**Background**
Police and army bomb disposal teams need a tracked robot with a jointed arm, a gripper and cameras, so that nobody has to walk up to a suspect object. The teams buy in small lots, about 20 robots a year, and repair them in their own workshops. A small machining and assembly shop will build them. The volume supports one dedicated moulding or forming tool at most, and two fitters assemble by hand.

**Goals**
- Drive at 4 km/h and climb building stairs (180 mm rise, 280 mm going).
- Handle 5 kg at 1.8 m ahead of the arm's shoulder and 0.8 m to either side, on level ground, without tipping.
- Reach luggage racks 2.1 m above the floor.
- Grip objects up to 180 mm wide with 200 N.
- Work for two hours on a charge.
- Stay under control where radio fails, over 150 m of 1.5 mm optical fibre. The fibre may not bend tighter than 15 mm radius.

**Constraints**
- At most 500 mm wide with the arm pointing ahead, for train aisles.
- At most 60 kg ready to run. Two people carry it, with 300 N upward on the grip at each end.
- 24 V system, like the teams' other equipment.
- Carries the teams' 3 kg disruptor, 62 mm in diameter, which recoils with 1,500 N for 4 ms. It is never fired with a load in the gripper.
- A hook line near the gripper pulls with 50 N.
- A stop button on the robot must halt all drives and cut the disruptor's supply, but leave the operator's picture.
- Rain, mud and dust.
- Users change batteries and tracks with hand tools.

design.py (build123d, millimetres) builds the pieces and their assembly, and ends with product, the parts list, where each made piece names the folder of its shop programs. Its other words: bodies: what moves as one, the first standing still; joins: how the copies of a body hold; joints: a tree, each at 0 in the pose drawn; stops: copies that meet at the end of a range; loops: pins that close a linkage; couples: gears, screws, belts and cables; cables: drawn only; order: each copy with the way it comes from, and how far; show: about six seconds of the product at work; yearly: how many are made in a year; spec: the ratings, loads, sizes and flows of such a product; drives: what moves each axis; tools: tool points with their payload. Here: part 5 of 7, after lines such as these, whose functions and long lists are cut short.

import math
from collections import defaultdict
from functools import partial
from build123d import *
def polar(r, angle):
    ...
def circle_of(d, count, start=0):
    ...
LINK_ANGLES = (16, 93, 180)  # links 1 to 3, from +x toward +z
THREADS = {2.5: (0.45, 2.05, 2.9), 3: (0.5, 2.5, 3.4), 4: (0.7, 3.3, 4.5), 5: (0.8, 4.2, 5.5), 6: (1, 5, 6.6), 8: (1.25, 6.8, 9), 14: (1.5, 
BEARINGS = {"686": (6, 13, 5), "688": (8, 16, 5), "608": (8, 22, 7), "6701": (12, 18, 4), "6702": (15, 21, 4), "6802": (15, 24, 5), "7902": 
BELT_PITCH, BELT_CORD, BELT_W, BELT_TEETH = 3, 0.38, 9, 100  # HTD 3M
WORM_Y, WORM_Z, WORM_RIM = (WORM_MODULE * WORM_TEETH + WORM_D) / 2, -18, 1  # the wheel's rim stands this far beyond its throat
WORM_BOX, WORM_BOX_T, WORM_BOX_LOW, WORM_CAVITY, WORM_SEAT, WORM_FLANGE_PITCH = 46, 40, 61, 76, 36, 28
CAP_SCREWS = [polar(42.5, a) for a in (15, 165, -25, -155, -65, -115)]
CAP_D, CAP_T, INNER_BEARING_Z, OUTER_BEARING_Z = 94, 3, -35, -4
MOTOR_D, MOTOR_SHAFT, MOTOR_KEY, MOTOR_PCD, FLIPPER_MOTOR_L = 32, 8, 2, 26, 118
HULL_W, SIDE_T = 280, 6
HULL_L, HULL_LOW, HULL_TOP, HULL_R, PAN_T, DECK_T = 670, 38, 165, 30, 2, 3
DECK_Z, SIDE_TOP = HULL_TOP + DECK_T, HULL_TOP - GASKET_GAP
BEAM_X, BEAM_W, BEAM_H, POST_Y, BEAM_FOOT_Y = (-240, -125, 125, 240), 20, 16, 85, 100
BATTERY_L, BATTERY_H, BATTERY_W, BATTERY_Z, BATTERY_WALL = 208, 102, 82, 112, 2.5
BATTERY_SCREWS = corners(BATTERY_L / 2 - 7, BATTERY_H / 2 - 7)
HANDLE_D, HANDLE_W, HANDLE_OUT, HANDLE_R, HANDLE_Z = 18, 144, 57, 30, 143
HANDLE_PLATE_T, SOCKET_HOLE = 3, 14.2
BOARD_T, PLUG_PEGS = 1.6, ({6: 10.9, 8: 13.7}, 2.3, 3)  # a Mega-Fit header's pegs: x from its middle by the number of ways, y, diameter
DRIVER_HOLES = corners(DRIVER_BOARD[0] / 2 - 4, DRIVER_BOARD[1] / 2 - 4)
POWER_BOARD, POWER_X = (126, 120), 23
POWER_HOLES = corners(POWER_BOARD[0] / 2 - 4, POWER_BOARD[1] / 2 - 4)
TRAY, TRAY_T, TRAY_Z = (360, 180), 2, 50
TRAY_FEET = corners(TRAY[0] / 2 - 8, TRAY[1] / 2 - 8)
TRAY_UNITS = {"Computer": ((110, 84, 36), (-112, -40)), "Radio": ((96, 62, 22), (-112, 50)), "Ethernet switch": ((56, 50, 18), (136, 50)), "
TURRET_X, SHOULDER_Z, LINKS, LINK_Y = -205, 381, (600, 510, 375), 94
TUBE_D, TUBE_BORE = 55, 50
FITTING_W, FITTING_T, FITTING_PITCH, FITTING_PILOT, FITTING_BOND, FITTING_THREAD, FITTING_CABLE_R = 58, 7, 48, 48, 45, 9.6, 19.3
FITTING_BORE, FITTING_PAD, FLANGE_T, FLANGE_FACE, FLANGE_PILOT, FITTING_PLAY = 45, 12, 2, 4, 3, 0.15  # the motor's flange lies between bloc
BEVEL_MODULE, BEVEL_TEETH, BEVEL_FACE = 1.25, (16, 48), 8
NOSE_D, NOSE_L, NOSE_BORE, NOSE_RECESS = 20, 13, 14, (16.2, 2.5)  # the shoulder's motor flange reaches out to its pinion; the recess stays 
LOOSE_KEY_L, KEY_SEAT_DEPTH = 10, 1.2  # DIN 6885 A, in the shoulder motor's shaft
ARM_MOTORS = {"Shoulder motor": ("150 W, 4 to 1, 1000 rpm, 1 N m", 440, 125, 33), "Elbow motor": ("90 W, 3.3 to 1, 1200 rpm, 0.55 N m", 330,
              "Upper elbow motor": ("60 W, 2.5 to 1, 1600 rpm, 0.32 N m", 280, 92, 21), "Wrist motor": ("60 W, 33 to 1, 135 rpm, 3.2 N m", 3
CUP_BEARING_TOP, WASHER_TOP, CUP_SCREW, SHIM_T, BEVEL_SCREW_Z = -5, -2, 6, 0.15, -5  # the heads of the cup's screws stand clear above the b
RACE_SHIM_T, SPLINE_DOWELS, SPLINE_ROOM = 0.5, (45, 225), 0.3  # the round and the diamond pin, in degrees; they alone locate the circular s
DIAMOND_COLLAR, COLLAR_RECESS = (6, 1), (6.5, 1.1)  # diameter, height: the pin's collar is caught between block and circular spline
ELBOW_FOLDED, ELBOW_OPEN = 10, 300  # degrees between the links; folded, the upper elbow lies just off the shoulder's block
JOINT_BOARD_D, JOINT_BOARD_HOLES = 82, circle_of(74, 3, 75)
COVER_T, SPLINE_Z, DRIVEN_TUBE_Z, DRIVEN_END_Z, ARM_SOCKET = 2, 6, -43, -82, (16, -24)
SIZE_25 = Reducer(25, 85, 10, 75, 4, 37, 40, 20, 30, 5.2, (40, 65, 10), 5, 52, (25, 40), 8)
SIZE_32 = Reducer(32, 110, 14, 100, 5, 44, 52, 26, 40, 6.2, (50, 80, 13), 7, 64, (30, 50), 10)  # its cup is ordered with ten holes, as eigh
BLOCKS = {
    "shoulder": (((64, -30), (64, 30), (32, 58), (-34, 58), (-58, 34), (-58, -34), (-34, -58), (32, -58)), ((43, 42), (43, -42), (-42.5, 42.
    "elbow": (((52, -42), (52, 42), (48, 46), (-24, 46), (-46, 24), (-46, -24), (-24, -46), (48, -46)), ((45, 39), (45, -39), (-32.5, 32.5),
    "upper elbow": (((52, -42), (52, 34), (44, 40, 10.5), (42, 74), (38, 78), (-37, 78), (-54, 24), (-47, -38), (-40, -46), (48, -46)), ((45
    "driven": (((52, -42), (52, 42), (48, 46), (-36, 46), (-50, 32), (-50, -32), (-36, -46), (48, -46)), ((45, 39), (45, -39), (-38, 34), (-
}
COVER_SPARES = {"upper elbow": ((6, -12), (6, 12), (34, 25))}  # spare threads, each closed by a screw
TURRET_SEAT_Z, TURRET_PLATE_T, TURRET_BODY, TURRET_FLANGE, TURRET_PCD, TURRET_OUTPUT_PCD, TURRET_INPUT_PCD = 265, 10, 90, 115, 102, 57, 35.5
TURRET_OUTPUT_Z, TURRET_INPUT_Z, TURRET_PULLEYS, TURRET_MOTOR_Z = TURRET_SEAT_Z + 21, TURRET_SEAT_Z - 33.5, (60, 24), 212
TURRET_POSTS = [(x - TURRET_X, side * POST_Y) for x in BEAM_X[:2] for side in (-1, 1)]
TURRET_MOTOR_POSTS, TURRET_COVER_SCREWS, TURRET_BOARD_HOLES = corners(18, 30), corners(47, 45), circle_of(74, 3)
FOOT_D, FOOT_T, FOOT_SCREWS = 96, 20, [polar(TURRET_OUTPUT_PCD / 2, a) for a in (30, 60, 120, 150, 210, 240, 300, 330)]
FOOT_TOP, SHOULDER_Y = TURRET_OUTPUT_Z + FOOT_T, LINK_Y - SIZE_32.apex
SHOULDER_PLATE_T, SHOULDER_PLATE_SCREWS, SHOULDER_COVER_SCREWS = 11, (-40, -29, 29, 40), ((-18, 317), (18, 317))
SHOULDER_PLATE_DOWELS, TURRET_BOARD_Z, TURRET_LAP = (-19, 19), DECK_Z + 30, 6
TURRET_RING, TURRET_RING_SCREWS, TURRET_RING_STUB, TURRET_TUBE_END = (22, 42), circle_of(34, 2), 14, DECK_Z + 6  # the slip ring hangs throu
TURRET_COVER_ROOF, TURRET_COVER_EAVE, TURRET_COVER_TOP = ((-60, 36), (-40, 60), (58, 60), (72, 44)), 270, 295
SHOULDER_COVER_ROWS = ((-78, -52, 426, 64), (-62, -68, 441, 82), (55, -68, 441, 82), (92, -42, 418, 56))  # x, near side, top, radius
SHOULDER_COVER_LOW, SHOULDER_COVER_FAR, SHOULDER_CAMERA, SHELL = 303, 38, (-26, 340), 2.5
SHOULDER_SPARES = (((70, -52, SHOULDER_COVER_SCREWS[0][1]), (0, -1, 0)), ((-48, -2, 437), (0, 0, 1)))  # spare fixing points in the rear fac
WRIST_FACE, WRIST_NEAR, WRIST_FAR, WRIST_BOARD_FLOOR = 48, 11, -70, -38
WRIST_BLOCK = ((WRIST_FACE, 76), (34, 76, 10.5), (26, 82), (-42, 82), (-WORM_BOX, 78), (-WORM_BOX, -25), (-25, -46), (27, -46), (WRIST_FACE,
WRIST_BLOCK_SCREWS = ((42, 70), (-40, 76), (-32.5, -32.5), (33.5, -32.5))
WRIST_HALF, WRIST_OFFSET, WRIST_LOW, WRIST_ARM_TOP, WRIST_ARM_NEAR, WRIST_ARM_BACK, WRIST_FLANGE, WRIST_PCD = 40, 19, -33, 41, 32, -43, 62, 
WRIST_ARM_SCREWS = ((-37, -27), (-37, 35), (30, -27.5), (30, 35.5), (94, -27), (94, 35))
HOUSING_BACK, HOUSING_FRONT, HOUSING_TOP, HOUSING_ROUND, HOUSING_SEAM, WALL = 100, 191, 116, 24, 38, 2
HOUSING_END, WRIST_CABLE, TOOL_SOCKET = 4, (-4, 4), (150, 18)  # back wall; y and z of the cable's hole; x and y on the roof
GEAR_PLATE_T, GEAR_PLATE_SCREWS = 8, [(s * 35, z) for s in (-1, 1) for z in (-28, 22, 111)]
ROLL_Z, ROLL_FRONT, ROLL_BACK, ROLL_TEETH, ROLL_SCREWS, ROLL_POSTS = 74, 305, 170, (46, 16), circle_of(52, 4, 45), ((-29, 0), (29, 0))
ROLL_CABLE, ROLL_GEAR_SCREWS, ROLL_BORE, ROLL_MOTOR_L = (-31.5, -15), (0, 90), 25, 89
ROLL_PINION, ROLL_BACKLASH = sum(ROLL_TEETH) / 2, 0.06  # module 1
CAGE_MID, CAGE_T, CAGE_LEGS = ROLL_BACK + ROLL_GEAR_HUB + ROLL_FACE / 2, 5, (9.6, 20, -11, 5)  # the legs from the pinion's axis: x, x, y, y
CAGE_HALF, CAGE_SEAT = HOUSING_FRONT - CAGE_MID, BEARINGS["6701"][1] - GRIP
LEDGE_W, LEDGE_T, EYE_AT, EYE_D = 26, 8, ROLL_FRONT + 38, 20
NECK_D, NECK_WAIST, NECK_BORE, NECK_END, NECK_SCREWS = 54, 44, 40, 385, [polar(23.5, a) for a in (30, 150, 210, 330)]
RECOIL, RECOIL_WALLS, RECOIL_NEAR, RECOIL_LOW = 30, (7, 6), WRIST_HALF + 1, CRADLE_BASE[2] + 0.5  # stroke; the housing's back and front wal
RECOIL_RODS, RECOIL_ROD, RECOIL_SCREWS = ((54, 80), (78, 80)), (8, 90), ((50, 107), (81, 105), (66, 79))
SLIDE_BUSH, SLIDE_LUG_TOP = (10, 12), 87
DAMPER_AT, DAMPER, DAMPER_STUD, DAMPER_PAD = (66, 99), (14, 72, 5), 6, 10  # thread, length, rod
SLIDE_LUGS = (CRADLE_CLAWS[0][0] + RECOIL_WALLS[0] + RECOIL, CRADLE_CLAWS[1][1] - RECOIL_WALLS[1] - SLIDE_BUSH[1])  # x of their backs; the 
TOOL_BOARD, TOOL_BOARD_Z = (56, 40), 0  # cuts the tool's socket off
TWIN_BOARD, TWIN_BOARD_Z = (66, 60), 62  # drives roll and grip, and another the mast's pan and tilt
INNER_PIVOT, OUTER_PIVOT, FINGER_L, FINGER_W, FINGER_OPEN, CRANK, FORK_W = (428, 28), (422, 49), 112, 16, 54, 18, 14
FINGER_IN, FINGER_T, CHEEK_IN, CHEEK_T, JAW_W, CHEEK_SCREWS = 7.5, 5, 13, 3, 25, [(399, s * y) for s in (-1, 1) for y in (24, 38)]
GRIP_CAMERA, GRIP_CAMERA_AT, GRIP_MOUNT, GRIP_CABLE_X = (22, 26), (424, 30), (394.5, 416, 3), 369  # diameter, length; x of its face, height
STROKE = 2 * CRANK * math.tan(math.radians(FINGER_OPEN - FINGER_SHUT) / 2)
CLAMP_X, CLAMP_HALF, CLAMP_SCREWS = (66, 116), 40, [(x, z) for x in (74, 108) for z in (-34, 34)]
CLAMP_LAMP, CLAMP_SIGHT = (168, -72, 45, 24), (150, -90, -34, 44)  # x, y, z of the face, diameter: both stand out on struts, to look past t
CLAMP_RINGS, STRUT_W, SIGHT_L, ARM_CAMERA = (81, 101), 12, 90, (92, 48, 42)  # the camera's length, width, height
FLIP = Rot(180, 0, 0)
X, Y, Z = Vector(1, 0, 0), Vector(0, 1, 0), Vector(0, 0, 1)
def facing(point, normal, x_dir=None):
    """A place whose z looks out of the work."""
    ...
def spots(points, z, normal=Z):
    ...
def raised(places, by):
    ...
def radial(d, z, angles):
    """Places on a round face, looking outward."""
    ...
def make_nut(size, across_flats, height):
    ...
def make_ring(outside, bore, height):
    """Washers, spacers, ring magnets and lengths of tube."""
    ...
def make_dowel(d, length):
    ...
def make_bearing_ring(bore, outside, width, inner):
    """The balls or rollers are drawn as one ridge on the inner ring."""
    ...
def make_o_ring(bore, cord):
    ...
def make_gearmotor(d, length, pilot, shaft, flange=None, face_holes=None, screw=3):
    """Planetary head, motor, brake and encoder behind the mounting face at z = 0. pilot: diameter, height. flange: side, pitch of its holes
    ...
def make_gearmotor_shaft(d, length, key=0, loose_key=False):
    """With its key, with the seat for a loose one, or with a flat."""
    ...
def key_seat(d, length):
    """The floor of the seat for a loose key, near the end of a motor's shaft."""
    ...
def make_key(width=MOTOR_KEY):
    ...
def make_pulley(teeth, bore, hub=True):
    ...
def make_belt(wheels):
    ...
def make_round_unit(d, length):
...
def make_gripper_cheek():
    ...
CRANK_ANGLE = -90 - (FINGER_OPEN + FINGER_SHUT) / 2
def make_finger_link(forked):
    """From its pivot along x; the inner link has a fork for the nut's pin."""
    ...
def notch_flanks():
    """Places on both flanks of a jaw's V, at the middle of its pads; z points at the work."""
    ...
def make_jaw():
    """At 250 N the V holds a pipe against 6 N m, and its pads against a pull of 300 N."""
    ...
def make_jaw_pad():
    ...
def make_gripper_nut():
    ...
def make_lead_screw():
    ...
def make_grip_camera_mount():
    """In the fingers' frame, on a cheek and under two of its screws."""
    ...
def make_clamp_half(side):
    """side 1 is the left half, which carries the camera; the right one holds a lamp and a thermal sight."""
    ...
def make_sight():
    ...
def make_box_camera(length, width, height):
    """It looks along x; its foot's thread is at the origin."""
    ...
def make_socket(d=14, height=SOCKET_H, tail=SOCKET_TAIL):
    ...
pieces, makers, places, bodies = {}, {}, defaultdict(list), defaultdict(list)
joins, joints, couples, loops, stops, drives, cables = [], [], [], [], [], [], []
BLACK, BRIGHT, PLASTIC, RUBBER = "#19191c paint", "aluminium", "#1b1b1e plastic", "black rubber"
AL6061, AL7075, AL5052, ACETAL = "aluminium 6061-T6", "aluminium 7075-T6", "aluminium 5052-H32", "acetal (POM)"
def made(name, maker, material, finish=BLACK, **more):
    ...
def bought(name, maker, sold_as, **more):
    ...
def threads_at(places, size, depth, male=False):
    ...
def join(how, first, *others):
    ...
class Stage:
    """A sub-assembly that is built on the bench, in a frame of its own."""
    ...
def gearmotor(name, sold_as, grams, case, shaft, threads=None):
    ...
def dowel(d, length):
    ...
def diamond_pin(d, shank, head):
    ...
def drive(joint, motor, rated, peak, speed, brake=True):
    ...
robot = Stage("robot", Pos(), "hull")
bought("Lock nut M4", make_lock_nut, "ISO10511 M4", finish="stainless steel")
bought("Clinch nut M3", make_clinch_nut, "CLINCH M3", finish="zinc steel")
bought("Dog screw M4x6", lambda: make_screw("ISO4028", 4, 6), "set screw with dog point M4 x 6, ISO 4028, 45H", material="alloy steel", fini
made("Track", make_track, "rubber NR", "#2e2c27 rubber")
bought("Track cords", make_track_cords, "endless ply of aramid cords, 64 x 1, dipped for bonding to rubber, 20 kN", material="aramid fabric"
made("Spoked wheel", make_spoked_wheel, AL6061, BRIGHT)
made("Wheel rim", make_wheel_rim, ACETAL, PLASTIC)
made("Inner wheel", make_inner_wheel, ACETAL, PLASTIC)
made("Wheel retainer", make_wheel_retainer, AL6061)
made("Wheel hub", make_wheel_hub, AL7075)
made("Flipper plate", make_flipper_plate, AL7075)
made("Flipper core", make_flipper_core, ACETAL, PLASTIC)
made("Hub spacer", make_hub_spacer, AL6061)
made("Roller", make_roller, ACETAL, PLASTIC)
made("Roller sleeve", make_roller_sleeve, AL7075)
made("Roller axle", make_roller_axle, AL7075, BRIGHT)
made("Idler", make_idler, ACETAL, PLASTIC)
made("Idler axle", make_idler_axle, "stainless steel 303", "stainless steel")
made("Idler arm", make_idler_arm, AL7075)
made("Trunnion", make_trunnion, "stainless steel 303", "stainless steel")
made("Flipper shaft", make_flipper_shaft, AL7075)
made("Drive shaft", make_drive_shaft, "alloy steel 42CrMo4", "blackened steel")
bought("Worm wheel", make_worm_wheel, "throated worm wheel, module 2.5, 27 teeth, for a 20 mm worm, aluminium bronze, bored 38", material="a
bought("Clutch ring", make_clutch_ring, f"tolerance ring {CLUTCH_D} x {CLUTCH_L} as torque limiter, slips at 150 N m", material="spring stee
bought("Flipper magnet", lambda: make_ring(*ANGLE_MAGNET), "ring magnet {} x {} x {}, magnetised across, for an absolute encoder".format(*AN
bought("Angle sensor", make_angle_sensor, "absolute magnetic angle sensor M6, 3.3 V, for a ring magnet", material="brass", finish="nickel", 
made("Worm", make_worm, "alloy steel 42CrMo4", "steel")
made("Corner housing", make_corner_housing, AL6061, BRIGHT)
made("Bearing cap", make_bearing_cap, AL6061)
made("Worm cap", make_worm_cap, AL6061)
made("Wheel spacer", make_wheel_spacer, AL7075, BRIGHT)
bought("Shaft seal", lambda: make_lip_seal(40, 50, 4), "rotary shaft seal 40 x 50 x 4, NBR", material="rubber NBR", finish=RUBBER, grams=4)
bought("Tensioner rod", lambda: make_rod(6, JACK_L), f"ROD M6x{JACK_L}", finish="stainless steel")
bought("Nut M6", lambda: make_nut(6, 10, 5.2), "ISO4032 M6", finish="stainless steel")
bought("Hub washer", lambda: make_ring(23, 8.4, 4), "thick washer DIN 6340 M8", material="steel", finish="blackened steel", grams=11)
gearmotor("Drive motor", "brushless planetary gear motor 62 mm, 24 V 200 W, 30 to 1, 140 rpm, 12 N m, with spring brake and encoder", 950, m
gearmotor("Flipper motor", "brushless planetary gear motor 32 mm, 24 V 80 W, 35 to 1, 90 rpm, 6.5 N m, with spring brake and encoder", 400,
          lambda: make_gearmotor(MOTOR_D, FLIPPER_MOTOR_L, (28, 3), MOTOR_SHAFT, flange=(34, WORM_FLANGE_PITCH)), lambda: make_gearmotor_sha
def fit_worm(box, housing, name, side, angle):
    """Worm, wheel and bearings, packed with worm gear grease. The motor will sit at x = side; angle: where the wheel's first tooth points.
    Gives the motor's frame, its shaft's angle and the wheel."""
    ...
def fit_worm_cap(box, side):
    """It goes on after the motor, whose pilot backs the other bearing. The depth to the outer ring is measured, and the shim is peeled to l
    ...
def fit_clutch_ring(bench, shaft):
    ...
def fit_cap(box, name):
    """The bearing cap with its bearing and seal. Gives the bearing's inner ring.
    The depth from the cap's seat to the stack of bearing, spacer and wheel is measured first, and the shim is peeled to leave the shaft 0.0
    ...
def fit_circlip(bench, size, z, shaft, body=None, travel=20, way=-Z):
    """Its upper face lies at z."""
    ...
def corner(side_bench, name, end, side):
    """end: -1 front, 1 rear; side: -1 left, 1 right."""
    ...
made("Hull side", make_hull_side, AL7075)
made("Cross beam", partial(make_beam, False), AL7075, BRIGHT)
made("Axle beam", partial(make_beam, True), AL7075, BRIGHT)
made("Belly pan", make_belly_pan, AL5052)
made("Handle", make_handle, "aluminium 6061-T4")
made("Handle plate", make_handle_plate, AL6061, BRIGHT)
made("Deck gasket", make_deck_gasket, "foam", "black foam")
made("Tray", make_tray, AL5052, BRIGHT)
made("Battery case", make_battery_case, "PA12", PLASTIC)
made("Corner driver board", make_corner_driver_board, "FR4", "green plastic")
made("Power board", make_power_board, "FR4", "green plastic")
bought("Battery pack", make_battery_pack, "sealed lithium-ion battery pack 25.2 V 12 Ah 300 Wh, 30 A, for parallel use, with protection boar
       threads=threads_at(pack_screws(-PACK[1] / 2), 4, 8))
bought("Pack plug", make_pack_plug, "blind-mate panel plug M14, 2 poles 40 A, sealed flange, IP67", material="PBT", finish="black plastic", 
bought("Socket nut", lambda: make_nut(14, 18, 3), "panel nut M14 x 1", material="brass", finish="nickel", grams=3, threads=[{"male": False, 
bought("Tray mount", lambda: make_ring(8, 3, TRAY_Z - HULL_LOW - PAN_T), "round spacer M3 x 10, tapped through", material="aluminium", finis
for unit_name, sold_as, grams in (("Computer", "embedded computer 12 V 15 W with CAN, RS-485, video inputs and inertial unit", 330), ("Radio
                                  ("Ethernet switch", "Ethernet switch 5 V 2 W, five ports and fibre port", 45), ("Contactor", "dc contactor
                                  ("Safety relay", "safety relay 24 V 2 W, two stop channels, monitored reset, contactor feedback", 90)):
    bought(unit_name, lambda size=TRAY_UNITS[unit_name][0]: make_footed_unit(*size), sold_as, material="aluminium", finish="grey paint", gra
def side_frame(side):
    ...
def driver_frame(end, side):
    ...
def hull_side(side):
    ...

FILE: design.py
def fit_hull():
    sides = [hull_side(side) for side in (-1, 1)]
    for (bench, plate, name), side in zip(sides, (-1, 1)):
        for end, where in ((-1, "front"), (1, "rear")):
            corner(bench, f"{where} {name}", end, side)
            board = bench.at(driver_frame(end, side))
            board.standoffs(6, spots(DRIVER_HOLES, 0))
            board.put("Corner driver board", Pos(0, 0, 6), travel=20)
            board.screws("ISO7380", 3, 6, spots(DRIVER_HOLES, 6 + BOARD_T))
    robot.add(sides[0][0])
    robot.put_all("Cross beam", spots([(x, 0) for x in BEAM_X[1:3]], HULL_TOP), 60)
    robot.add(sides[1][0], Y, 150)
    for side in (-1, 1):
        robot.at(side_frame(side)).screws("ISO7380", 4, 12, spots(BEAM_END_SCREWS, SIDE_T))
    robot.put_all("Axle beam", spots([(x, 0) for x in BEAM_X[::3]], HULL_TOP), 60)
    robot.screws("ISO4762", 6, 20, spots([(x, s * BEAM_FOOT_Y) for x in BEAM_X[::3] for s in (-1, 1)], HULL_TOP - 7), travel=30)

    pan = Stage("belly", Pos(), "hull")
    pan.put("Belly pan")
    for end in (-1, 1):
        pan.put("Handle", Pos(end * HULL_L / 2, 0, HANDLE_Z) * Rot(0, 0, 90 - end * 90), end * X, 20)
        pan.put("Handle plate", facing((end * (HULL_L / 2 - PAN_T), 0, HANDLE_Z), -end * X, -end * Y), -end * X, 20)
        pan.screws("ISO7380", 6, 16, handle_screws(end, HANDLE_PLATE_T))
    pan.put_all("Tray mount", spots(TRAY_FEET, HULL_LOW + PAN_T))
    pan.screws("ISO7380", 3, 6, spots(TRAY_FEET, HULL_LOW, -Z))
    shelf = Stage("tray", Pos(0, 0, TRAY_Z), "hull")
    join("press", shelf.put("Tray"), *shelf.put_all("Clinch nut M3", spots(TRAY_NUTS, 0, -Z), 5))
    pan.add(shelf, travel=130)
    tray = pan.at(Pos(0, 0, TRAY_Z + TRAY_T))
    tray.screws("ISO7380", 3, 6, spots(TRAY_FEET, 0))
    for name, (_, at) in TRAY_UNITS.items():
        tray.put(name, Pos(*at), travel=130)
        tray.screws("ISO7380", 3, 6, spots(unit_feet(name), 2))
    board = tray.at(Pos(POWER_X, 0))
    board.standoffs(6, spots(POWER_HOLES, 0))
    board.put("Power board", Pos(0, 0, 6), travel=130)
    board.screws("ISO7380", 3, 6, spots(POWER_HOLES, 6 + BOARD_T))
    robot.add(pan, -Z, 180)
    robot.screws("ISO7380", 3, 8, pan_screws())

    for side in (-1, 1):
        bay = robot.at(side_frame(side) * Pos(0, BATTERY_Z, SIDE_T))
        battery = Stage(f"battery {side + 1}", bay.frame, "hull")
        battery.put("Battery case")
        battery.put("Battery pack", Pos(0, 0, 0.1), -Z, 90)
        battery.screws("ISO7380", 4, 10, [Pos(0, 0, 0.1) * at for at in pack_screws(-BATTERY_H / 2)], finish="blackened steel")
        bay.add(battery, travel=100)
        bay.screws("ISO4762", 4, 16, spots(BATTERY_SCREWS, 10))


fit_hull()


for reducer, sold_as, grams, race in ((SIZE_25, "strain wave reducer, high-torque cup set of size 25, 15 mm hub, 160 to 1, 140 N m average, 229 peak", 420, (88, 62)),
                                      (SIZE_32, "strain wave reducer, high-torque cup set of size 32, 15 mm hub, 160 to 1, 281 N m average, 484 peak", 890, (157, 113))):
    n = reducer.size
    bought(f"Circular spline {n}", partial(make_circular_spline, reducer), sold_as, material="cast iron", finish="grey steel", grams=0.5 * grams)
    bought(f"Flexspline {n}", partial(make_flexspline, reducer), sold_as, material="alloy steel", finish="steel", grams=0.2 * grams)
    bought(f"Wave generator {n}", partial(make_wave_generator, reducer), sold_as, material="bearing steel", finish="steel", grams=0.3 * grams, threads=threads_at(generator_screws(reducer, 27), 4, 6))
    for ring_name, ring_grams in zip(("outer", "inner"), race):
        bought(f"Crossed roller {n} {ring_name} ring", partial(make_bearing_ring, *reducer.bearing, ring_name == "inner"), "sealed crossed roller bearing {} x {} x {}".format(*reducer.bearing), material="bearing steel", finish="steel", grams=ring_grams)
    made(f"Cup washer {n}", partial(make_cup_washer, reducer), AL7075, BRIGHT)
    bought(f"Friction shim {n}", partial(make_friction_shim, reducer), f"diamond-coated friction shim for a strain wave cup of size {n}", material="spring steel", finish="nickel", grams=1)
    bought(f"Race shim {n}", partial(make_ring, reducer.bearing[0] + 7, reducer.bearing[0] + 0.1, RACE_SHIM_T), f"laminated shim for a {reducer.bearing[0]} mm shaft, {RACE_SHIM_T} thick, peels by 0.025",
           material="stainless steel", finish="stainless steel", grams=2)
    made(f"Reducer housing {n}", partial(make_reducer_housing, reducer), AL7075)
    made(f"Race clamp {n}", partial(make_race_clamp, reducer), AL7075, BRIGHT)
    made(f"Output hub {n}", partial(make_output_hub, reducer), AL7075, BRIGHT)
    made(f"Input shaft {n}", partial(make_input_shaft, reducer), "alloy steel 42CrMo4", "steel")
    made(f"Guide tube {n}", partial(make_guide_tube, reducer.apex + 15 - reducer.hub_low), "stainless steel 304", "stainless steel")
for shape_name, reducer in (("shoulder", SIZE_32), ("elbow", SIZE_25), ("upper elbow", SIZE_25)):
    made(f"{shape_name.capitalize()} block", partial(make_drive_block, reducer, shape_name), AL6061)

for shape_name, (block_edge, block_screws) in BLOCKS.items():
    made(f"{shape_name.capitalize()} block cover", partial(make_cover, block_edge, block_screws, spares=COVER_SPARES.get(shape_name)), AL6061)
made("Socket cover", partial(make_cover, *BLOCKS["driven"], [ARM_SOCKET]), AL6061)
made("Driven block", make_driven_block, AL6061)
made("Tube fitting", make_tube_fitting, AL7075)
made("Motor flange", make_motor_flange, AL7075)
made("Shoulder motor flange", partial(make_motor_flange, nose=True), AL7075)
bought("Parallel key", make_key, f"parallel key {MOTOR_KEY} x {MOTOR_KEY} x {LOOSE_KEY_L}, DIN 6885 A", material="steel C45", finish="steel", grams=0.3)
made("Joint board", make_joint_board, "FR4", "green plastic")
made("Turret plate", make_turret_plate, AL6061, BRIGHT)
made("Turret post", make_turret_post, AL6061, BRIGHT)
made("Turret motor plate", make_turret_motor_plate, AL6061, BRIGHT)
made("Turret foot", make_turret_foot, AL6061)
made("Turret guide tube", lambda: make_guide_tube(TURRET_OUTPUT_Z + 12 - TURRET_TUBE_END), "stainless steel 304", "stainless steel")
made("Shoulder plate", make_shoulder_plate, AL7075)
made("Turret cover left", partial(make_turret_cover, -1), "PA12", "#1b1c26 plastic")
made("Turret cover right", partial(make_turret_cover, 1), "PA12", "#1b1c26 plastic")
made("Turret gasket", make_turret_gasket, "foam", "black foam")
bought("Turret seal", make_v_ring, f"V-ring for a {FOOT_D} mm shaft, NBR", material="rubber NBR", finish=RUBBER, grams=12)
made("Shoulder cover", make_shoulder_cover, "PA12", PLASTIC)
bought("Bevel pinion", lambda: make_bevel_gear(*BEVEL_TEETH), "straight bevel gear, module 1.25, 16 teeth, bore 8 with keyway", material="steel C45", finish="steel", grams=30, threads=threads_at([facing((-9, 0, -41), -X)], 4, 5))
bought("Bevel wheel", lambda: make_bevel_gear(*BEVEL_TEETH[::-1]), "straight bevel gear, module 1.25, 48 teeth, bore 15 with set screw", material="steel C45", finish="steel", grams=98, threads=threads_at(radial(25, BEVEL_SCREW_Z, [0]), 4, 5))
bought("Encoder magnet", lambda: make_ring(18, 10.1, 3), "ring magnet 18 x 10.1 x 3, magnetised across, for an absolute encoder", material="neodymium", finish="nickel", grams=4)
bought("Turret camera", lambda: make_round_unit(22, 26), "bullet camera 22 mm, 12 V 1 W, IP67", material="aluminium", finish="dark grey paint", grams=22)
bought("Timing pulley 24", lambda: make_pulley(24, 8), "flanged pulley for 9 mm HTD 3M belt, 24 teeth, bore 8, one set screw", material="aluminium", finish=BRIGHT, grams=14, threads=threads_at([facing((8, 0, BELT_W + 6.5), X)], 3, 4))
bought("Timing pulley 60", lambda: make_pulley(60, 29, hub=False), "timing pulley HTD 3M, 60 teeth, 9 mm belt, bore 29, six holes", material="aluminium", finish=BRIGHT, grams=55)
bought("Turret belt", lambda: make_belt(TURRET_WHEELS), "timing belt round-tooth 3 mm, 9 wide, endless, 300 long, 100 teeth", material="rubber", finish=RUBBER, grams=6, flexible=True)
TURRET_UNIT = "strain wave reducer, sealed hollow unit 25, 100 to 1, 67 N m, bore 29, with crossed roller bearing for a tilting moment of 254 N m running and 1050 at rest"
bought("Turret reducer housing", make_turret_reducer_housing, TURRET_UNIT, material="alloy steel", finish="grey steel", grams=1428)
bought("Turret reducer output", make_turret_reducer_output, TURRET_UNIT, material="bearing steel", finish="steel", grams=420, threads=threads_at(spots(circle_of(TURRET_OUTPUT_PCD, 12), 21), 4, 7))
bought("Turret reducer input", make_turret_reducer_input, TURRET_UNIT, material="alloy steel", finish="steel", grams=200, threads=threads_at(spots(circle_of(TURRET_INPUT_PCD, 6), -33.5, -Z), 3, 4.5))
for ring_name, grams in (("stator", 32), ("rotor", 12)):
    bought(f"Turret slip ring {ring_name}", partial(make_turret_slip_ring, ring_name == "rotor"), "capsule slip ring 22 mm, 24 ways 2 A, gold contacts, flanged, with leads", material="PBT", finish="black plastic", grams=grams)
gearmotor("Turret motor", "brushless flat planetary gear motor 42 mm, 24 V 60 W, 3.2 to 1, 1050 rpm, 0.4 N m, with spring brake and encoder", 230,
          lambda: make_gearmotor(42, 42, (16, 2), 8, face_holes=30), lambda: make_gearmotor_shaft(7.98, 26), threads_at(spots(circle_of(30, 4, 45), 0), 3, 6))
for motor_name, (rating, grams, motor_length, out) in ARM_MOTORS.items():
    gearmotor(motor_name, f"brushless planetary gear motor 32 mm, 24 V {rating}, with spring brake and encoder", grams, partial(make_gearmotor, MOTOR_D, motor_length, (16, 2), MOTOR_SHAFT, face_holes=MOTOR_PCD),
              partial(make_gearmotor_shaft, MOTOR_SHAFT - 0.02, out, MOTOR_KEY, loose_key=motor_name == "Shoulder motor"), threads_at(spots(circle_of(MOTOR_PCD, 4, 45), 0), 3, 6))


def fit_board(bench, height):
    """A joint's driver board, over the encoder magnet."""
    bench.standoffs(height, spots(JOINT_BOARD_HOLES, 0))
    bench.put("Joint board", Pos(0, 0, height), travel=25)
    bench.screws("ISO7380", 3, 6, spots(JOINT_BOARD_HOLES, height + BOARD_T))


def fit_cover(bench, piece, screws, z, spares=None):
    if spares:
        lid = Stage(piece.lower(), bench.frame * Pos(0, 0, z), bench.body)
        lid.spare_threads(lid.put(piece), spots(spares, COVER_T), COVER_T)
        bench.add(lid, travel=10)
    else:
        bench.put(piece, Pos(0, 0, z), travel=10)
    bench.screws("ISO7380", 3, 8, spots(screws, z + COVER_T))


def fit_pulley(bench, place, body, way=Z):
    pulley = bench.put("Timing pulley 24", place, way, 25, body)
    bench.screws("ISO4026", 3, 4, [place * facing((7.49, 0, BELT_W + 6.5), X)], body)
    return pulley


def fit_joint(bench, name, r, shape, link, output):
    """Builds a joint onto its driven block. bench: z toward the drive block, x toward that block's tube. Gives the bevel wheel."""
    n, rotor, bench = r.size, f"{name} input", bench.at(Pos(), link)
    stage = Stage(f"{name} output stage", bench.frame, link)
    housing = stage.put(f"Reducer housing {n}")
    rings = [stage.copy(f"Crossed roller {n} outer ring", Pos(0, 0, r.race_low)), stage.copy(f"Crossed roller {n} inner ring", Pos(0, 0, r.race_low), output)]
    stage.step(rings, -Z, 20)
    stage.put(f"Race clamp {n}", Pos(0, 0, r.race_low) * FLIP, -Z, 10)
    join("press", rings[0], housing)
    stage.screws("ISO10642", r.clamp_screw, 4 * r.clamp_screw, spots(circle_of(r.clamp_pcd, 12), r.race_low - r.clamp_t, -Z))
    if r is SIZE_25:
        stage.put(bought("Joint seal", lambda: make_o_ring(r.od - 4, 2.5), f"ORING {r.od - 4}x2.5", finish=RUBBER), Pos(0, 0, -11.7), -Z, 30)
    turned = bench.at(Rot(0, 0, output_turn[name]), output)
    turned.put(f"Race shim {n}", Pos(0, 0, r.race_low - RACE_SHIM_T), travel=50)  # peeled until the hub nips the inner ring by 0.02 as it lands on its friction shim
    bench.add(stage, travel=45)
    turned.put(f"Friction shim {n}", Pos(0, 0, r.hub_low - SHIM_T), travel=50)
    hub = turned.put(f"Output hub {n}", travel=45)
    join("press", hub, rings[1])
    turned.put(f"Friction shim {n}", Pos(0, 0, r.cup_end - SHIM_T), travel=100)
    cup = turned.put(f"Flexspline {n}", travel=100)
    washer = Stage(f"{name} cup washer", turned.frame, output)
    washer.bearing("6702", CUP_BEARING_TOP - BEARINGS["6702"][2], rotor, Z, 15, washer.put(f"Cup washer {n}"))
    turned.add(washer, travel=90)
    turned.screws("ISO4762", CUP_SCREW, r.screws[1], spots(r.cup_holes, WASHER_TOP), travel=80)
    join("glue", tube := turned.put(f"Guide tube {n}", Pos(0, 0, r.hub_low), travel=65), hub)
    bench.put(f"Circular spline {n}", travel=70)

    head = Stage(f"{name} input stage", bench.frame, link)
    block = head.put(f"{shape.capitalize()} block")
    join("press", block, head.put(diamond_pin(4, int(r.floor - r.web - COLLAR_RECESS[1]), r.width + 5), spline_dowels(r, r.web + COLLAR_RECESS[1])[1], -Z, 30))
    spindle = Stage(f"{name} spindle", bench.frame * (mesh := Rot(0, 0, 180 / BEVEL_TEETH[1])), rotor)
    shaft = spindle.put(f"Input shaft {n}")
    generator = spindle.put(f"Wave generator {n}", way=-Z, travel=40)
    spindle.dog_screws(generator_screws(r, 15 - 0.02))
    fit_circlip(spindle, 15, CUP_BEARING_TOP + 1.2, shaft, travel=10)
    head.bearing("6802", r.hub_top + 1, rotor, -Z, 35, block, shaft)
    head.add(spindle, -Z, 50)
    wheel = head.put("Bevel wheel", Pos(0, 0, r.apex) * mesh, body=rotor)
    head.at(mesh).dog_screws(radial(15 - 0.02, r.apex + BEVEL_SCREW_Z, [0]), rotor)
    bench.add(head, travel=85)
    join("press", block, bench.put(dowel(4, 2 * r.width), spline_dowels(r, r.floor - 2 * r.width)[0], travel=95))
    bench.screws("ISO4762", r.screw, r.screws[0], spots(circle_of(r.pcd, 12), r.floor))
    join("glue", bench.put("Encoder magnet", Pos(0, 0, r.apex + 12), travel=30, body=output), tube)
    fit_board(bench.at(Pos(0, 0, r.floor)), 40)
    fit_cover(bench, f"{shape.capitalize()} block cover", BLOCKS[shape][1], r.top, COVER_SPARES.get(shape))
    bench.hinge(rotor, link, at=(0, 0, r.hub_top + 3.5))
    # the cup turns against the wave generator
    couples.append({"follows": rotor, "drive": name, "ratio": -160, "between": [generator, cup], "unit": True})
    return wheel


def tube_end(face, name, body, motor=None, turning=None, spin=0):
    """The flange at a tube's end, with its gearmotor if it has one. Gives its bench and the motor."""
    end, parts, nose = Stage(f"{name} flange", face, body), None, motor == "Shoulder motor"
    flange, mount = end.put("Shoulder motor flange" if nose else "Motor flange"), end.at(Pos(0, 0, FLANGE_FACE) * FLIP)
    if nose:
        end.bearing("688", -FLANGE_PILOT - NOSE_L, turning, -Z, 15, flange)
    if motor:
        parts = mount.motor(motor, turning, travel=40, spin=spin)
        end.screws("ISO4762" if nose else "ISO10642", 3, 12, spots(circle_of(MOTOR_PCD, 4, 45), -FLANGE_PILOT, -Z))
    if nose:  # the key goes in once the shaft has passed the bearing
        join("press", parts[1], *mount.put_all("Parallel key", [Rot(0, 0, spin) * key_seat(MOTOR_SHAFT - 0.02, ARM_MOTORS[motor][3])], 10, turning))
    return end, parts


def bevel_end(joint, name, r, link, motor, wheel):
    face, turning = joint.frame * tube_face(r.tube_face, r.apex, Z), f"{name} pinion"
    end, parts = tube_end(face, name, link, motor, turning, 180)
    apex = Pos(0, 0, -r.tube_face) * FLIP * Rot(0, 0, 180)
    pinion = end.put("Bevel pinion", apex, -Z, 25, turning)
    end.screws("ISO4026", 4, 5, [apex * facing((-8.99, 0, -41), -X)], turning)
    end.hinge(turning, link, at=(0, 0, FLANGE_FACE + 2))
    couples.append({"follows": turning, "drive": f"{name} input", "ratio": BEVEL_TEETH[1] / BEVEL_TEETH[0], "between": [pinion, wheel]})
    return end, parts


def fit_link(number, root, tip, block):
    """Bonds a tube to its two fittings, slides it onto the flange on the block that is already on the arm, and hangs the next block in its far end."""
    seat_z, far_end = FLANGE_T + FITTING_T, root.frame.inverse() * tip.frame
    length = round(far_end.position.length - 2 * seat_z)
    name = bought(f"Arm tube {number}", lambda: make_ring(TUBE_D, TUBE_BORE, length), f"roll-wrapped carbon fibre tube {TUBE_D} x {TUBE_BORE}, {length} long", material="carbon fibre", finish="#22201c plastic", grams=round(0.64 * length))
    link = Stage(f"link {number} tube", root.frame, root.body)
    near = link.put("Tube fitting", Pos(0, 0, FLANGE_T))
    join("glue", link.put(name, Pos(0, 0, seat_z)), near, link.put("Tube fitting", far_end * Pos(0, 0, FLANGE_T)))
    first, second, screws = robot.at(root.frame, root.body), robot.at(tip.frame, tip.body), raised(fitting_screws(Pos()), seat_z)
    first.add(root, travel=70)
    first.add(link, travel=140)
    first.screws("ISO4762", 4, 16, screws, around=True)
    block.at(block.frame.inverse() * tip.frame).add(tip, travel=70)
    second.add(block, -Z, 120)
    second.screws("ISO4762", 4, 16, screws, around=True)


def along(angle):
    x, z = polar(1, angle)
    return Vector(x, 0, z)


LINK_WAYS = [along(a) for a in LINK_ANGLES]
SHOULDER_AT = Vector(TURRET_X, SHOULDER_Y, SHOULDER_Z)
ELBOW_AT = SHOULDER_AT + LINK_WAYS[0] * LINKS[0] + Y * (SIZE_32.apex - SIZE_25.apex)
UPPER_ELBOW_AT = ELBOW_AT + LINK_WAYS[1] * LINKS[1] + Y * (DRIVEN_TUBE_Z + SIZE_25.apex)
SHOULDER, ELBOW, UPPER_ELBOW = facing(SHOULDER_AT, Y, LINK_WAYS[0]), facing(ELBOW_AT, Y, -LINK_WAYS[0]), facing(UPPER_ELBOW_AT, -Y, -LINK_WAYS[1])
output_turn = {"shoulder": LINK_ANGLES[0], "elbow": LINK_ANGLES[0] + 180 - LINK_ANGLES[1], "upper elbow": LINK_ANGLES[2] - LINK_ANGLES[1] - 180}  # of each driven block, in its joint's frame
TURRET_BOARD = Pos(0, 0, TURRET_BOARD_Z + BOARD_T) * Rot(0, 0, 75) * FLIP


def fit_turret():
    base = robot.at(Pos(TURRET_X, 0, 0))
    join("glue", base.put("Turret gasket", Pos(0, 0, DECK_Z), travel=20), "Deck-1")
    ring = base.at(Pos(0, 0, DECK_Z))
    ring.step([ring.copy("Turret slip ring stator"), rotor := ring.copy("Turret slip ring rotor", body="turret")], Z, 50)  # bedded in sealant
    ring.screws("ISO7380", 3, 6, spots(TURRET_RING_SCREWS, 2))
    base.standoffs(TURRET_BOARD_Z - DECK_Z, spots(TURRET_BOARD_HOLES, DECK_Z), DECK_T)
    base.put("Joint board", TURRET_BOARD, travel=20)
    base.screws("ISO7380", 3, 6, spots(TURRET_BOARD_HOLES, TURRET_BOARD_Z + BOARD_T))
    unit = Stage("turret drive", base.frame, "hull")
    top = unit.at(Pos(0, 0, TURRET_SEAT_Z))
    top.put("Turret plate")
    top.step(reducer := [top.copy("Turret reducer housing"), top.copy("Turret reducer output", body="turret"), top.copy("Turret reducer input", body="turret input")], Z, 50)
    top.screws("ISO4762", 4, 16, spots(circle_of(TURRET_PCD, 12), 9))
    belt_z, stations = TURRET_INPUT_Z - BELT_W - 3, belt_stations(TURRET_WHEELS, BELT_CORD, BELT_TEETH)
    large = unit.put("Timing pulley 60", Pos(0, 0, belt_z), -Z, 20, "turret input")
    unit.screws("ISO4762", 3, 16, spots(circle_of(TURRET_INPUT_PCD, 6), belt_z, -Z), "turret input")
    side = unit.at(Pos(TURRET_MOTOR_X, 0, TURRET_MOTOR_Z))
    side.standoffs(40, spots(TURRET_MOTOR_POSTS, TURRET_SEAT_Z - TURRET_PLATE_T - TURRET_MOTOR_Z, -Z))
    mount, spin = Stage("turret motor", side.frame, "hull"), mesh_angle(stations, TURRET_MOTOR_X, 1)
    mount.put("Turret motor plate")
    motor = mount.motor("Turret motor", "turret motor", spin=spin)
    mount.screws("ISO7380", 3, 8, spots(circle_of(30, 4, 45), 3))
    small = fit_pulley(mount, Pos(0, 0, belt_z - TURRET_MOTOR_Z) * Rot(0, 0, spin), "turret motor")
    side.add(mount, -Z, 50)
    side.screws("ISO7380", 3, 8, spots(TURRET_MOTOR_POSTS, 0, -Z))
    belt = unit.put("Turret belt", Pos(0, 0, belt_z), in_place="wound")  # the endless belt goes on with the motor slid back
    base.put_all("Turret post", spots(TURRET_POSTS, DECK_Z))
    base.add(unit, travel=120)
    base.screws("ISO4762", 6, 110, spots(TURRET_POSTS, TURRET_SEAT_Z))
    base.put("Turret cover left", travel=140)
    base.put("Turret cover right", travel=140)
    base.screws("ISO7380", 4, 12, spots(TURRET_COVER_SCREWS, TURRET_SEAT_Z + 4))

    neck = Stage("turret neck", base.frame, "turret")
    foot = neck.put("Turret foot", Pos(0, 0, TURRET_OUTPUT_Z))
    join("glue", tube := neck.put("Turret guide tube", Pos(0, 0, TURRET_OUTPUT_Z + 12) * FLIP, -Z, 20), foot)  # its top is filled round the cables with sealant
    join("press", neck.put("Turret seal", Pos(0, 0, TURRET_COVER_TOP), -Z, 25), foot)
    join("press", foot, *neck.put_all(dowel(5, 16), spots([(x, SHOULDER_PLATE_Y) for x in SHOULDER_PLATE_DOWELS], FOOT_TOP - 11), 20))
    join("glue", neck.put("Encoder magnet", Pos(0, 0, TURRET_BOARD_Z + 3), -Z, 35), tube)
    neck.put("Shoulder plate", facing((0, SHOULDER_Y, SHOULDER_Z), Y, X), travel=20)
    neck.screws("ISO4762", 5, 20, spots([(x, SHOULDER_PLATE_Y) for x in SHOULDER_PLATE_SCREWS], FOOT_TOP - 8, -Z))
    base.add(neck, travel=130)
    join("glue", rotor, tube)  # with silicone, which drives the rotor and gives sideways
    base.screws("ISO4762", 4, 12, spots(FOOT_SCREWS, TURRET_OUTPUT_Z + 6), "turret")
    base.hinge("turret", "hull", at=(0, 0, TURRET_SEAT_Z + 12), range=[-175, 175])
    base.hinge("turret input", "hull", at=(0, 0, TURRET_SEAT_Z - 10))
    side.hinge("turret motor", "hull", at=(0, 0, -4))
    couples.append({"follows": "turret input", "drive": "turret", "ratio": -100, "between": [reducer[2], reducer[1]], "unit": True})
    couples.append({"follows": "turret motor", "drive": "turret input", "between": [small, large], "belt": belt})
    drive("turret", motor, 60, 150, 25)  # 0.4 N m x 250 x 0.63; the loaded arm takes 36 N m on a slope of 10 degrees


def elbow_joint(name, frame, shape, link, output):
    bench = Stage(name, frame, link)
    driven = bench.at(Rot(0, 0, output_turn[name]), output)
    driven.put("Driven block")
    wheel = fit_joint(bench, name, SIZE_25, shape, link, output)
    lid = Stage(f"{name} lid", driven.frame * FLIP * Pos(0, 0, -DRIVEN_END_Z), output)
    lid.put("Socket cover" if output == "link 3" else "Driven block cover")
    if output == "link 3":
        lid.put("Panel socket", Pos(*ARM_SOCKET, COVER_T), travel=20)
        lid.put("Socket nut", Pos(*ARM_SOCKET) * FLIP, -Z, 15)
    driven.add(lid, -Z, 20)
    driven.screws("ISO7380", 3, 8, spots(BLOCKS["driven"][1], DRIVEN_END_Z - COVER_T, -Z))
    return bench, wheel, driven.frame * tube_face(SIZE_25.tube_face, DRIVEN_TUBE_Z, -Z)


def fit_arm():
    """Gives the flange at the root of link 3."""
    shoulder = robot.at(SHOULDER, "link 1")
    root, shoulder_motor = bevel_end(shoulder, "shoulder", SIZE_32, "link 1", "Shoulder motor", fit_joint(shoulder, "shoulder", SIZE_32, "shoulder", "link 1", "turret"))
    elbow, wheel, face = elbow_joint("elbow", ELBOW, "elbow", "link 1", "link 2")
    tip, elbow_motor = bevel_end(elbow, "elbow", SIZE_25, "link 1", "Elbow motor", wheel)
    fit_link(1, root, tip, elbow)
    upper, wheel, last_face = elbow_joint("upper elbow", UPPER_ELBOW, "upper elbow", "link 2", "link 3")
    tip, upper_motor = bevel_end(upper, "upper elbow", SIZE_25, "link 2", "Upper elbow motor", wheel)
    fit_link(2, tube_end(face, "link 2 root", "link 2")[0], tip, upper)

    hood = Stage("shoulder hood", Pos(TURRET_X, 0, 0), "turret")
    cover = hood.put("Shoulder cover")
    join("glue", hood.put("Turret camera", facing((SHOULDER_COVER_ROWS[0][0] - 4, *SHOULDER_CAMERA), -X), -X, 30), cover)
    hood.screws("TAPPING", 2.9, 9.5, [facing(*spare) for spare in SHOULDER_SPARES], travel=20)
    robot.add(hood, -Y, 110)
    robot.at(hood.frame, "turret").screws("ISO7380", 4, 12, [facing((x, SHOULDER_PLATE_Y - SHOULDER_PLATE_T / 2 - 4, z), -Y) for x, z in SHOULDER_COVER_SCREWS])

    first, second = output_turn["elbow"], -output_turn["upper elbow"]  # how far each elbow is unfolded
    shoulder.hinge("shoulder", "turret", "link 1", (0, 0, SIZE_32.race_top - 6), -Z, range=[-LINK_ANGLES[0], 180 - LINK_ANGLES[0]])
    elbow.hinge("elbow", "link 1", "link 2", (0, 0, SIZE_25.race_top - 5), range=[ELBOW_FOLDED - first, ELBOW_OPEN - first])
    upper.hinge("upper elbow", "link 2", "link 3", (0, 0, SIZE_25.race_top - 5), range=[second - ELBOW_OPEN, second])
    # Each gives its motor's torque x 480 x 0.63, or the reducer's average limit if that is less.
    # With 5 kg at full stretch they hold 241, 142 and 73 N m, and need 18, 9 and 4 N m more to reach full speed in half a second.
    # The first elbow's motor gives 166 N m; its 140 bound the average over a job, and a pose that is kept stands on the brake.
    drive("shoulder", shoulder_motor, 280, 400, 12)
    drive("elbow", elbow_motor, 140, 220, 15)
    drive("upper elbow", upper_motor, 95, 150, 20)
    return tube_end(last_face, "link 3 root", "link 3")[0]


for piece_name, maker, material, finish in (
        ("Wrist block", make_wrist_block, AL6061, BLACK), ("Wrist block cover", lambda: make_cover([(x, -y, *r) for x, y, *r in WRIST_BLOCK], [(x, -y) for x, y in WRIST_BLOCK_SCREWS]), AL6061, BLACK),
        ("Wrist shaft", make_wrist_shaft, AL7075, BLACK), ("Wrist arm", make_wrist_arm, AL6061, BLACK), ("Wrist arm cover", lambda: make_cover(WRIST_ARM_EDGE, WRIST_ARM_SCREWS), AL6061, BLACK),
        ("Wrist housing", make_wrist_housing, AL6061, BLACK), ("Gear plate", make_gear_plate, AL7075, BLACK), ("Roll tube", make_roll_tube, AL7075, BRIGHT), ("Roll shaft", make_roll_shaft, AL7075, BLACK),
        ("Roll gear", make_roll_gear, "case-hardening steel 16MnCr5", "steel"), ("Roll pinion", make_roll_pinion, "case-hardening steel 16MnCr5", "steel"), ("Pinion cage", make_pinion_cage, AL7075, BRIGHT),
        ("Recoil housing", make_recoil_housing, AL6061, BLACK), ("Grip camera mount", make_grip_camera_mount, "PA12", PLASTIC),
        ("Roll shroud", make_roll_shroud, "PA12", PLASTIC), ("Tool cradle", make_tool_cradle, AL7075, BLACK), ("Gripper base", make_gripper_base, AL7075, BLACK), ("Gripper cheek", make_gripper_cheek, AL7075, BLACK),
        ("Inner finger link", lambda: make_finger_link(True), AL7075, BLACK), ("Outer finger link", lambda: make_finger_link(False), AL7075, BLACK), ("Jaw", make_jaw, AL7075, BLACK),
        ("Gripper nut", make_gripper_nut, "phosphor bronze", "bronze"), ("Camera clamp", lambda: make_clamp_half(1), "PA12", PLASTIC), ("Sight clamp", lambda: make_clamp_half(-1), "PA12", PLASTIC)):
    made(piece_name, maker, material, finish)
made("Wrist spacer", make_wrist_spacer, AL7075, BRIGHT)
made("Jaw pad", make_jaw_pad, "rubber NBR", RUBBER)
made("Twin driver board", make_twin_driver_board, "FR4", "green plastic")
made("Tool board", make_tool_board, "FR4", "green plastic")
DAMPER_UNIT = "hydraulic shock absorber M14 x 1.5, stroke 32, 8 J, 250 N in all, with a return spring of 50 N and a stud M4"
bought("Recoil damper case", partial(make_damper, False), DAMPER_UNIT, material="steel", finish="blackened steel", grams=56, threads=threads_at([Pos()], *DAMPER[:2], male=True))
bought("Recoil damper shaft", partial(make_damper, True), DAMPER_UNIT, material="steel", finish="chrome", grams=8, threads=threads_at([Pos(0, 0, RECOIL + 2 + DAMPER_STUD)], 4, DAMPER_STUD, male=True))
bought("Damper nut", lambda: make_nut(DAMPER[0], 17, 5), "thin lock nut M14 x 1.5, 17 across flats", material="steel", finish="blackened steel", grams=4, threads=threads_at([Pos(0, 0, 5)], DAMPER[0], 5))
bought("Recoil rod", lambda: make_dowel(*RECOIL_ROD), "hardened and ground shaft {} h6 x {}, stainless steel".format(*RECOIL_ROD), material="stainless steel 440C", finish="stainless steel", grams=35)
bought("Slide bush", lambda: make_ring(SLIDE_BUSH[0] + 0.04, RECOIL_ROD[0] + 0.05, SLIDE_BUSH[1]), "plain bush {} x {} x {}, steel-backed PTFE, ISO 3547".format(RECOIL_ROD[0], *SLIDE_BUSH), material="steel", finish="grey steel", grams=2.4)
bought("Grip camera", lambda: make_round_unit(*GRIP_CAMERA), "bullet camera 22 mm, wide angle, with a ring of LEDs, 12 V 2 W, IP67", material="aluminium", finish="dark grey paint", grams=24)
bought("Eye bolt", make_eye_bolt, "eye bolt M4 x 15 with collar, 17 mm eye, 0.7 kN", material="stainless steel", finish="blackened steel", grams=6, threads=threads_at([Pos()], 4, LEDGE_T + 7, male=True))
bought("Tool socket", lambda: make_socket(8, 6, 10), "circular panel socket M8, 4 ways, keyed, IP67, with its cap", material="brass", finish="black chrome", grams=6,
       threads=[{"male": True, "d": 8, "pitch": 1, "from": [0, 0, 0], "to": [0, 0, -10]}])
bought("Tool socket nut", lambda: make_nut(8, 11, 3), "panel nut M8 x 1", material="brass", finish="nickel", grams=1, threads=[{"male": False, "d": 8, "pitch": 1, "from": [0, 0, 0], "to": [0, 0, 3]}])
bought("Bearing shim", lambda: make_ring(27.9, 22, 2), "support ring DIN 988 22 x 28 x 2", material="spring steel", finish="steel", grams=3)
for ring_name, maker, grams in (("stator", make_slip_ring_stator, 20), ("rotor", make_slip_ring_rotor, 8)):
    bought(f"Slip ring {ring_name}", maker, "capsule slip ring 22 mm, 12 ways 2 A, flanged", material="PBT", finish="black plastic", grams=grams)
bought("Arm camera", lambda: make_box_camera(*ARM_CAMERA), "wide-angle camera 12 V 2 W, IP67", material="aluminium", finish=BLACK, grams=120, threads=threads_at([FLIP], 4, 6))
bought("Arm lamp", lambda: make_round_unit(CLAMP_LAMP[3], SIGHT_L), "LED spot lamp 24 mm, 12 V 3 W, IP67", material="aluminium", finish="dark grey paint", grams=55)
bought("Thermal sight", make_sight, "thermal camera 44 mm, 12 V 2 W, IP67", material="aluminium", finish="dark grey paint", grams=130)
gearmotor("Roll motor", "brushless planetary gear motor 22 mm, 24 V 20 W, 157 to 1, 30 rpm, 3.4 N m, with spring brake and encoder", 150,
          lambda: make_gearmotor(22, ROLL_MOTOR_L, (10, 2), 6, face_holes=17, screw=2.5), lambda: make_gearmotor_shaft(5.98, 25, MOTOR_KEY), threads_at(spots(circle_of(17, 4, 45), 0), 2.5, 6))
gearmotor("Gripper motor", "brushless planetary gear motor 26 mm, 24 V 30 W, 130 rpm, 2.2 N m, with thrust bearing, lead screw M8 and encoder", 170,
          lambda: make_gearmotor(26, 66, (12, 2), 6, face_holes=20), make_lead_screw, threads_at(spots(circle_of(20, 4, 45), 0), 3, 6))

pieces["Gripper motor shaft"]["threads"] = threads_at([Pos(0, 0, 68)], 8, 59, male=True)

WRIST_BOX = facing(UPPER_ELBOW_AT + LINK_WAYS[2] * LINKS[2] - Y * (DRIVEN_TUBE_Z - WORM_Z), -Y, -LINK_WAYS[2]) * Pos(0, -WORM_Y)
WRIST = WRIST_BOX * facing((0, 0, WRIST_OFFSET + WRIST_HALF), Y, -X)
WRIST_DRIVER = facing((HOUSING_BACK + HOUSING_END, 0, TWIN_BOARD_Z), X, Y)
TOOL_CUT_OFF = facing((HOUSING_FRONT, 0, TOOL_BOARD_Z), -X, -Y)
LINK_3 = facing(UPPER_ELBOW_AT - Y * DRIVEN_TUBE_Z, Y.cross(LINK_WAYS[2]), LINK_WAYS[2])


def fit_pitch(root):
    box = Stage("wrist gear", WRIST_BOX, "link 3")
    block = box.put("Wrist block")
    far_ring = box.bearing("6806", INNER_BEARING_Z, "wrist", Z, 50, block)[1]
    box.put("Wheel spacer", body="wrist")
    _, spin, wheel = fit_worm(box, block, "wrist", 1, 0)
    box.put("Wrist spacer", Pos(0, 0, OUTER_BEARING_Z), travel=25, body="wrist")
    box.put("Bearing shim", facing((WORM_SEAT + 7, WORM_Y, WORM_Z), X), X, 10)
    lid = box.at(Pos(0, 0, WRIST_NEAR - SIDE_T))
    inner_ring = fit_cap(lid, "wrist")
    lid.screws("ISO7380", 4, 10, spots(CAP_SCREWS, SIDE_T + CAP_T))
    spindle = Stage("wrist spindle", WRIST_BOX, "wrist")
    join("press", shaft := spindle.put("Wrist shaft"), inner_ring, far_ring)
    join("press", fit_clutch_ring(spindle, shaft), wheel)
    box.add(spindle, travel=80)  # pressed by its flange against a tube on the inner ring of the 6806, like a flipper's
    fit_circlip(box, 30, INNER_BEARING_Z, shaft, "wrist")
    join("glue", box.put("Encoder magnet", Pos(0, 0, INNER_BEARING_Z - 7.5), -Z, 25, "wrist"), shaft)
    fit_board(box.at(WRIST_BOARD), 6)
    fit_cover(box.at(FLIP), "Wrist block cover", [(x, -y) for x, y in WRIST_BLOCK_SCREWS], -WRIST_FAR)
    tip, motor = tube_end(WRIST_BOX * facing((WRIST_FACE, WORM_Y, WORM_Z), X, Y), "wrist", "link 3", "Wrist motor", "wrist worm", spin + 180)
    fit_link(3, root, tip, box)
    fit_worm_cap(robot.at(WRIST_BOX, "link 3"), 1)
    box.hinge("wrist", "link 3", range=[-90, 90])
    drive("wrist", motor, 50, 80, 30)  # 3.2 N m x 27 x 0.6; 5 kg take 36 N m

    link = robot.at(LINK_3, "link 3")
    left, right = Stage("camera clamp", LINK_3, "link 3"), Stage("sight clamp", LINK_3, "link 3")
    near, far = left.put("Camera clamp"), right.put("Sight clamp")
    left.put("Arm camera", foot := Pos(sum(CLAMP_X) / 2, -8, 62), travel=10)
    left.screws("ISO7380", 4, 10, [foot * Pos(0, 0, -5) * FLIP])
    for name, face in (("Arm lamp", CLAMP_LAMP), ("Thermal sight", CLAMP_SIGHT)):
        join("glue", right.put(name, facing(face[:3], X), X, 45), far)
    link.add(right, -Y, 60)
    link.add(left, Y, 70)
    link.screws("TAPPING", 2.9, 22, [facing((x, 14, z), Y) for x, z in CLAMP_SCREWS])
    join("clamp", "Arm tube 3-1", near, far)


def fit_gripper():
    bench = Stage("gripper drive", WRIST * on_roll(NECK_END), "roll")
    bench.put("Gripper base")
    motor = bench.motor("Gripper motor", "grip", travel=80)
    bench.screws("ISO10642", 3, 10, spots(circle_of(20, 4, 45), 6))
    neck = robot.at(bench.frame, "roll")
    neck.add(bench, travel=80)
    neck.screws("ISO7380", 3, 12, spots(NECK_SCREWS, 6))
    neck.hinge("grip", "roll", at=(0, 0, -4), range=[0, round(360 * STROKE / THREADS[8][0], 1)])
    drive("grip", motor, 2.2, 2.2, 780, brake=False)  # its driver measures the current and holds it to this, or to less as the operator sets: 3.1 kN on the nut, 250 N at the jaws; the screw locks itself

    flat = robot.at(WRIST * facing((0, 0, ROLL_Z), -Y, X), "roll")
    pin_y, nut_x, reach = INNER_PIVOT[1] - CRANK, INNER_PIVOT[0] + STROKE / 2, CHEEK_IN + CHEEK_T
    nut = flat.put("Gripper nut", Pos(nut_x, 0), X, 25, "nut")
    pins = flat.put_all(dowel(4, 2 * reach), spots(both_sides([(nut_x, pin_y)]), -reach), 35, "nut")
    join("press", nut, *pins)
    jaws = []
    for name, half in (("upper", flat), ("lower", flat.at(FLIP))):
        finger, turn = Stage(f"{name} finger", half.frame, f"{name} jaw"), Rot(0, 0, FINGER_OPEN)
        tips = [(Pos(*pivot) * turn * Pos(FINGER_L, 0)).position for pivot in (INNER_PIVOT, OUTER_PIVOT)]
        jaws.append(finger.put("Jaw", Pos(tips[0])))
        join("glue", jaws[-1], *finger.put_all("Jaw pad", [Pos(tips[0]) * at for at in notch_flanks()], 10))
        for kind, pivot, tip in zip(("inner", "outer"), (INNER_PIVOT, OUTER_PIVOT), tips):
            body = f"{name} {kind} link"
            pin = finger.put(dowel(5, 24), Pos(tip - 12 * Z), travel=30, body=body)
            for z, way in ((FINGER_IN, Z), (-FINGER_IN - FINGER_T, -Z)):
                join("press", finger.put(f"{kind.capitalize()} finger link", Pos(*pivot, z) * turn, way, 12, body), pin)
            half.hinge(body, "roll", at=(*pivot, 0))
        half.add(finger, Vector(*polar(1, 180 + FINGER_OPEN + CRANK_ANGLE)), 20)
        half.hinge(f"{name} jaw", f"{name} inner link", at=tuple(tips[0]))
        loops.append({"between": [f"{name} jaw", f"{name} outer link"], "at": half.point(*tips[1]), "axis": half.way(Z)})
        loops.append({"between": [f"{name} inner link", "nut"], "type": "slot", "at": half.point(nut_x, pin_y, 0), "axis": half.way(Z), "along": half.way(Vector(*polar(1, FINGER_OPEN + CRANK_ANGLE)))})
    cheeks = [flat.put("Gripper cheek", Pos(0, 0, CHEEK_IN), Z, 12), flat.put("Gripper cheek", Pos(0, 0, -reach), -Z, 12)]
    flat.screws("ISO7380", 4, 10, spots(CHEEK_SCREWS[1::2], reach) + spots(CHEEK_SCREWS, -reach, -Z), finish="blackened steel")
    for pivot in flat.put_all(dowel(5, 2 * reach), spots(both_sides([INNER_PIVOT, OUTER_PIVOT]), -reach), 35):
        join("press", pivot, *cheeks)
    eye = Stage("grip camera", flat.frame, "roll")
    join("glue", eye.put("Grip camera mount"), eye.put("Grip camera", facing((GRIP_CAMERA_AT[0], 0, GRIP_CAMERA_AT[1]), X), X, 25))
    flat.add(eye, travel=20)
    flat.screws("ISO7380", 4, 12, spots(CHEEK_SCREWS[::2], reach + GRIP_MOUNT[2]), finish="blackened steel")
    joints.append({"name": "nut", "type": "slide", "on": "roll", "moves": "nut", "at": flat.point(nut_x, 0, 0), "axis": flat.way(-X), "range": [0, round(STROKE, 3)]})
    stops.extend({"joint": "nut", "at": end, "between": pair} for end, pair in zip(joints[-1]["range"], ([pins[0], cheeks[0]], jaws)))
    couples.append({"follows": "nut", "drive": "grip", "ratio": THREADS[8][0] / 360, "between": [nut, motor[1]]})


def fit_cage(axis, back):
    """One half of the pinion's cage with its bearing, onto the dowels. Gives the bearing's inner ring."""
    half = Stage(f"{'back' if back else 'front'} cage", axis.frame * Pos(0, 0, CAGE_MID) * Rot(0, 180 * back, 0), "wrist")
    cage = half.put("Pinion cage")
    inner = half.at(Pos(0, -ROLL_PINION)).bearing("6701", CAGE_HALF - CAGE_T, "roll pinion", -Z, 15, cage)[1]
    axis.add(half, -Z, 30)
    return inner


def fit_recoil(wrist):
    """A shot of 1500 N for 4 ms sends 3.2 kg of disruptor and cradle back with 6 N s and 5.6 J, and the weight adds 0.9 J at most. The damper's 250 N take that up within the stroke, and with the bushes' friction pass 370 N to the arm:
    as drawn 185 N m on the elbow, 245 on the shoulder, 285 on the turret's bearing and 1.9 kN on the wrist's. The computer allows a shot only where this and the weight leave each joint under its peak."""
    mount, slide = Stage("recoil mount", WRIST, "wrist"), Stage("recoil slide", WRIST, "recoil")
    cradle = slide.put("Tool cradle")
    for x, way in zip(SLIDE_LUGS, (-X, X)):
        join("press", cradle, *[slide.put("Slide bush", facing((x, *at), X), way, 14) for at in RECOIL_RODS])
    housing = mount.put("Recoil housing")
    mount.add(slide, -Z, 45)
    join("press", housing, *mount.put_all("Recoil rod", on_ear(RECOIL_RODS, GEAR_PLATE_T / 2 + RECOIL_ROD[1]), RECOIL_ROD[1]))
    wrist.add(mount, [8 * X, 70 * Y])
    wrist.screws("ISO4762", 4, 14, on_ear(RECOIL_SCREWS), finish="blackened steel")
    damper = wrist.at(facing((SLIDE_LUGS[0] - RECOIL - 2, *DAMPER_AT), X)).motor("Recoil damper", "recoil", travel=55)
    wrist.put_all("Damper nut", on_ear([DAMPER_AT]), 65)
    joints.append({"name": "recoil", "type": "slide", "on": "wrist", "moves": "recoil", "at": wrist.point(SLIDE_LUGS[0], *RECOIL_RODS[0]), "axis": wrist.way(-X), "range": [0, RECOIL], "holds_by": damper})
    stops.extend({"joint": "recoil", "at": end, "between": [cradle, housing]} for end in (0, RECOIL))
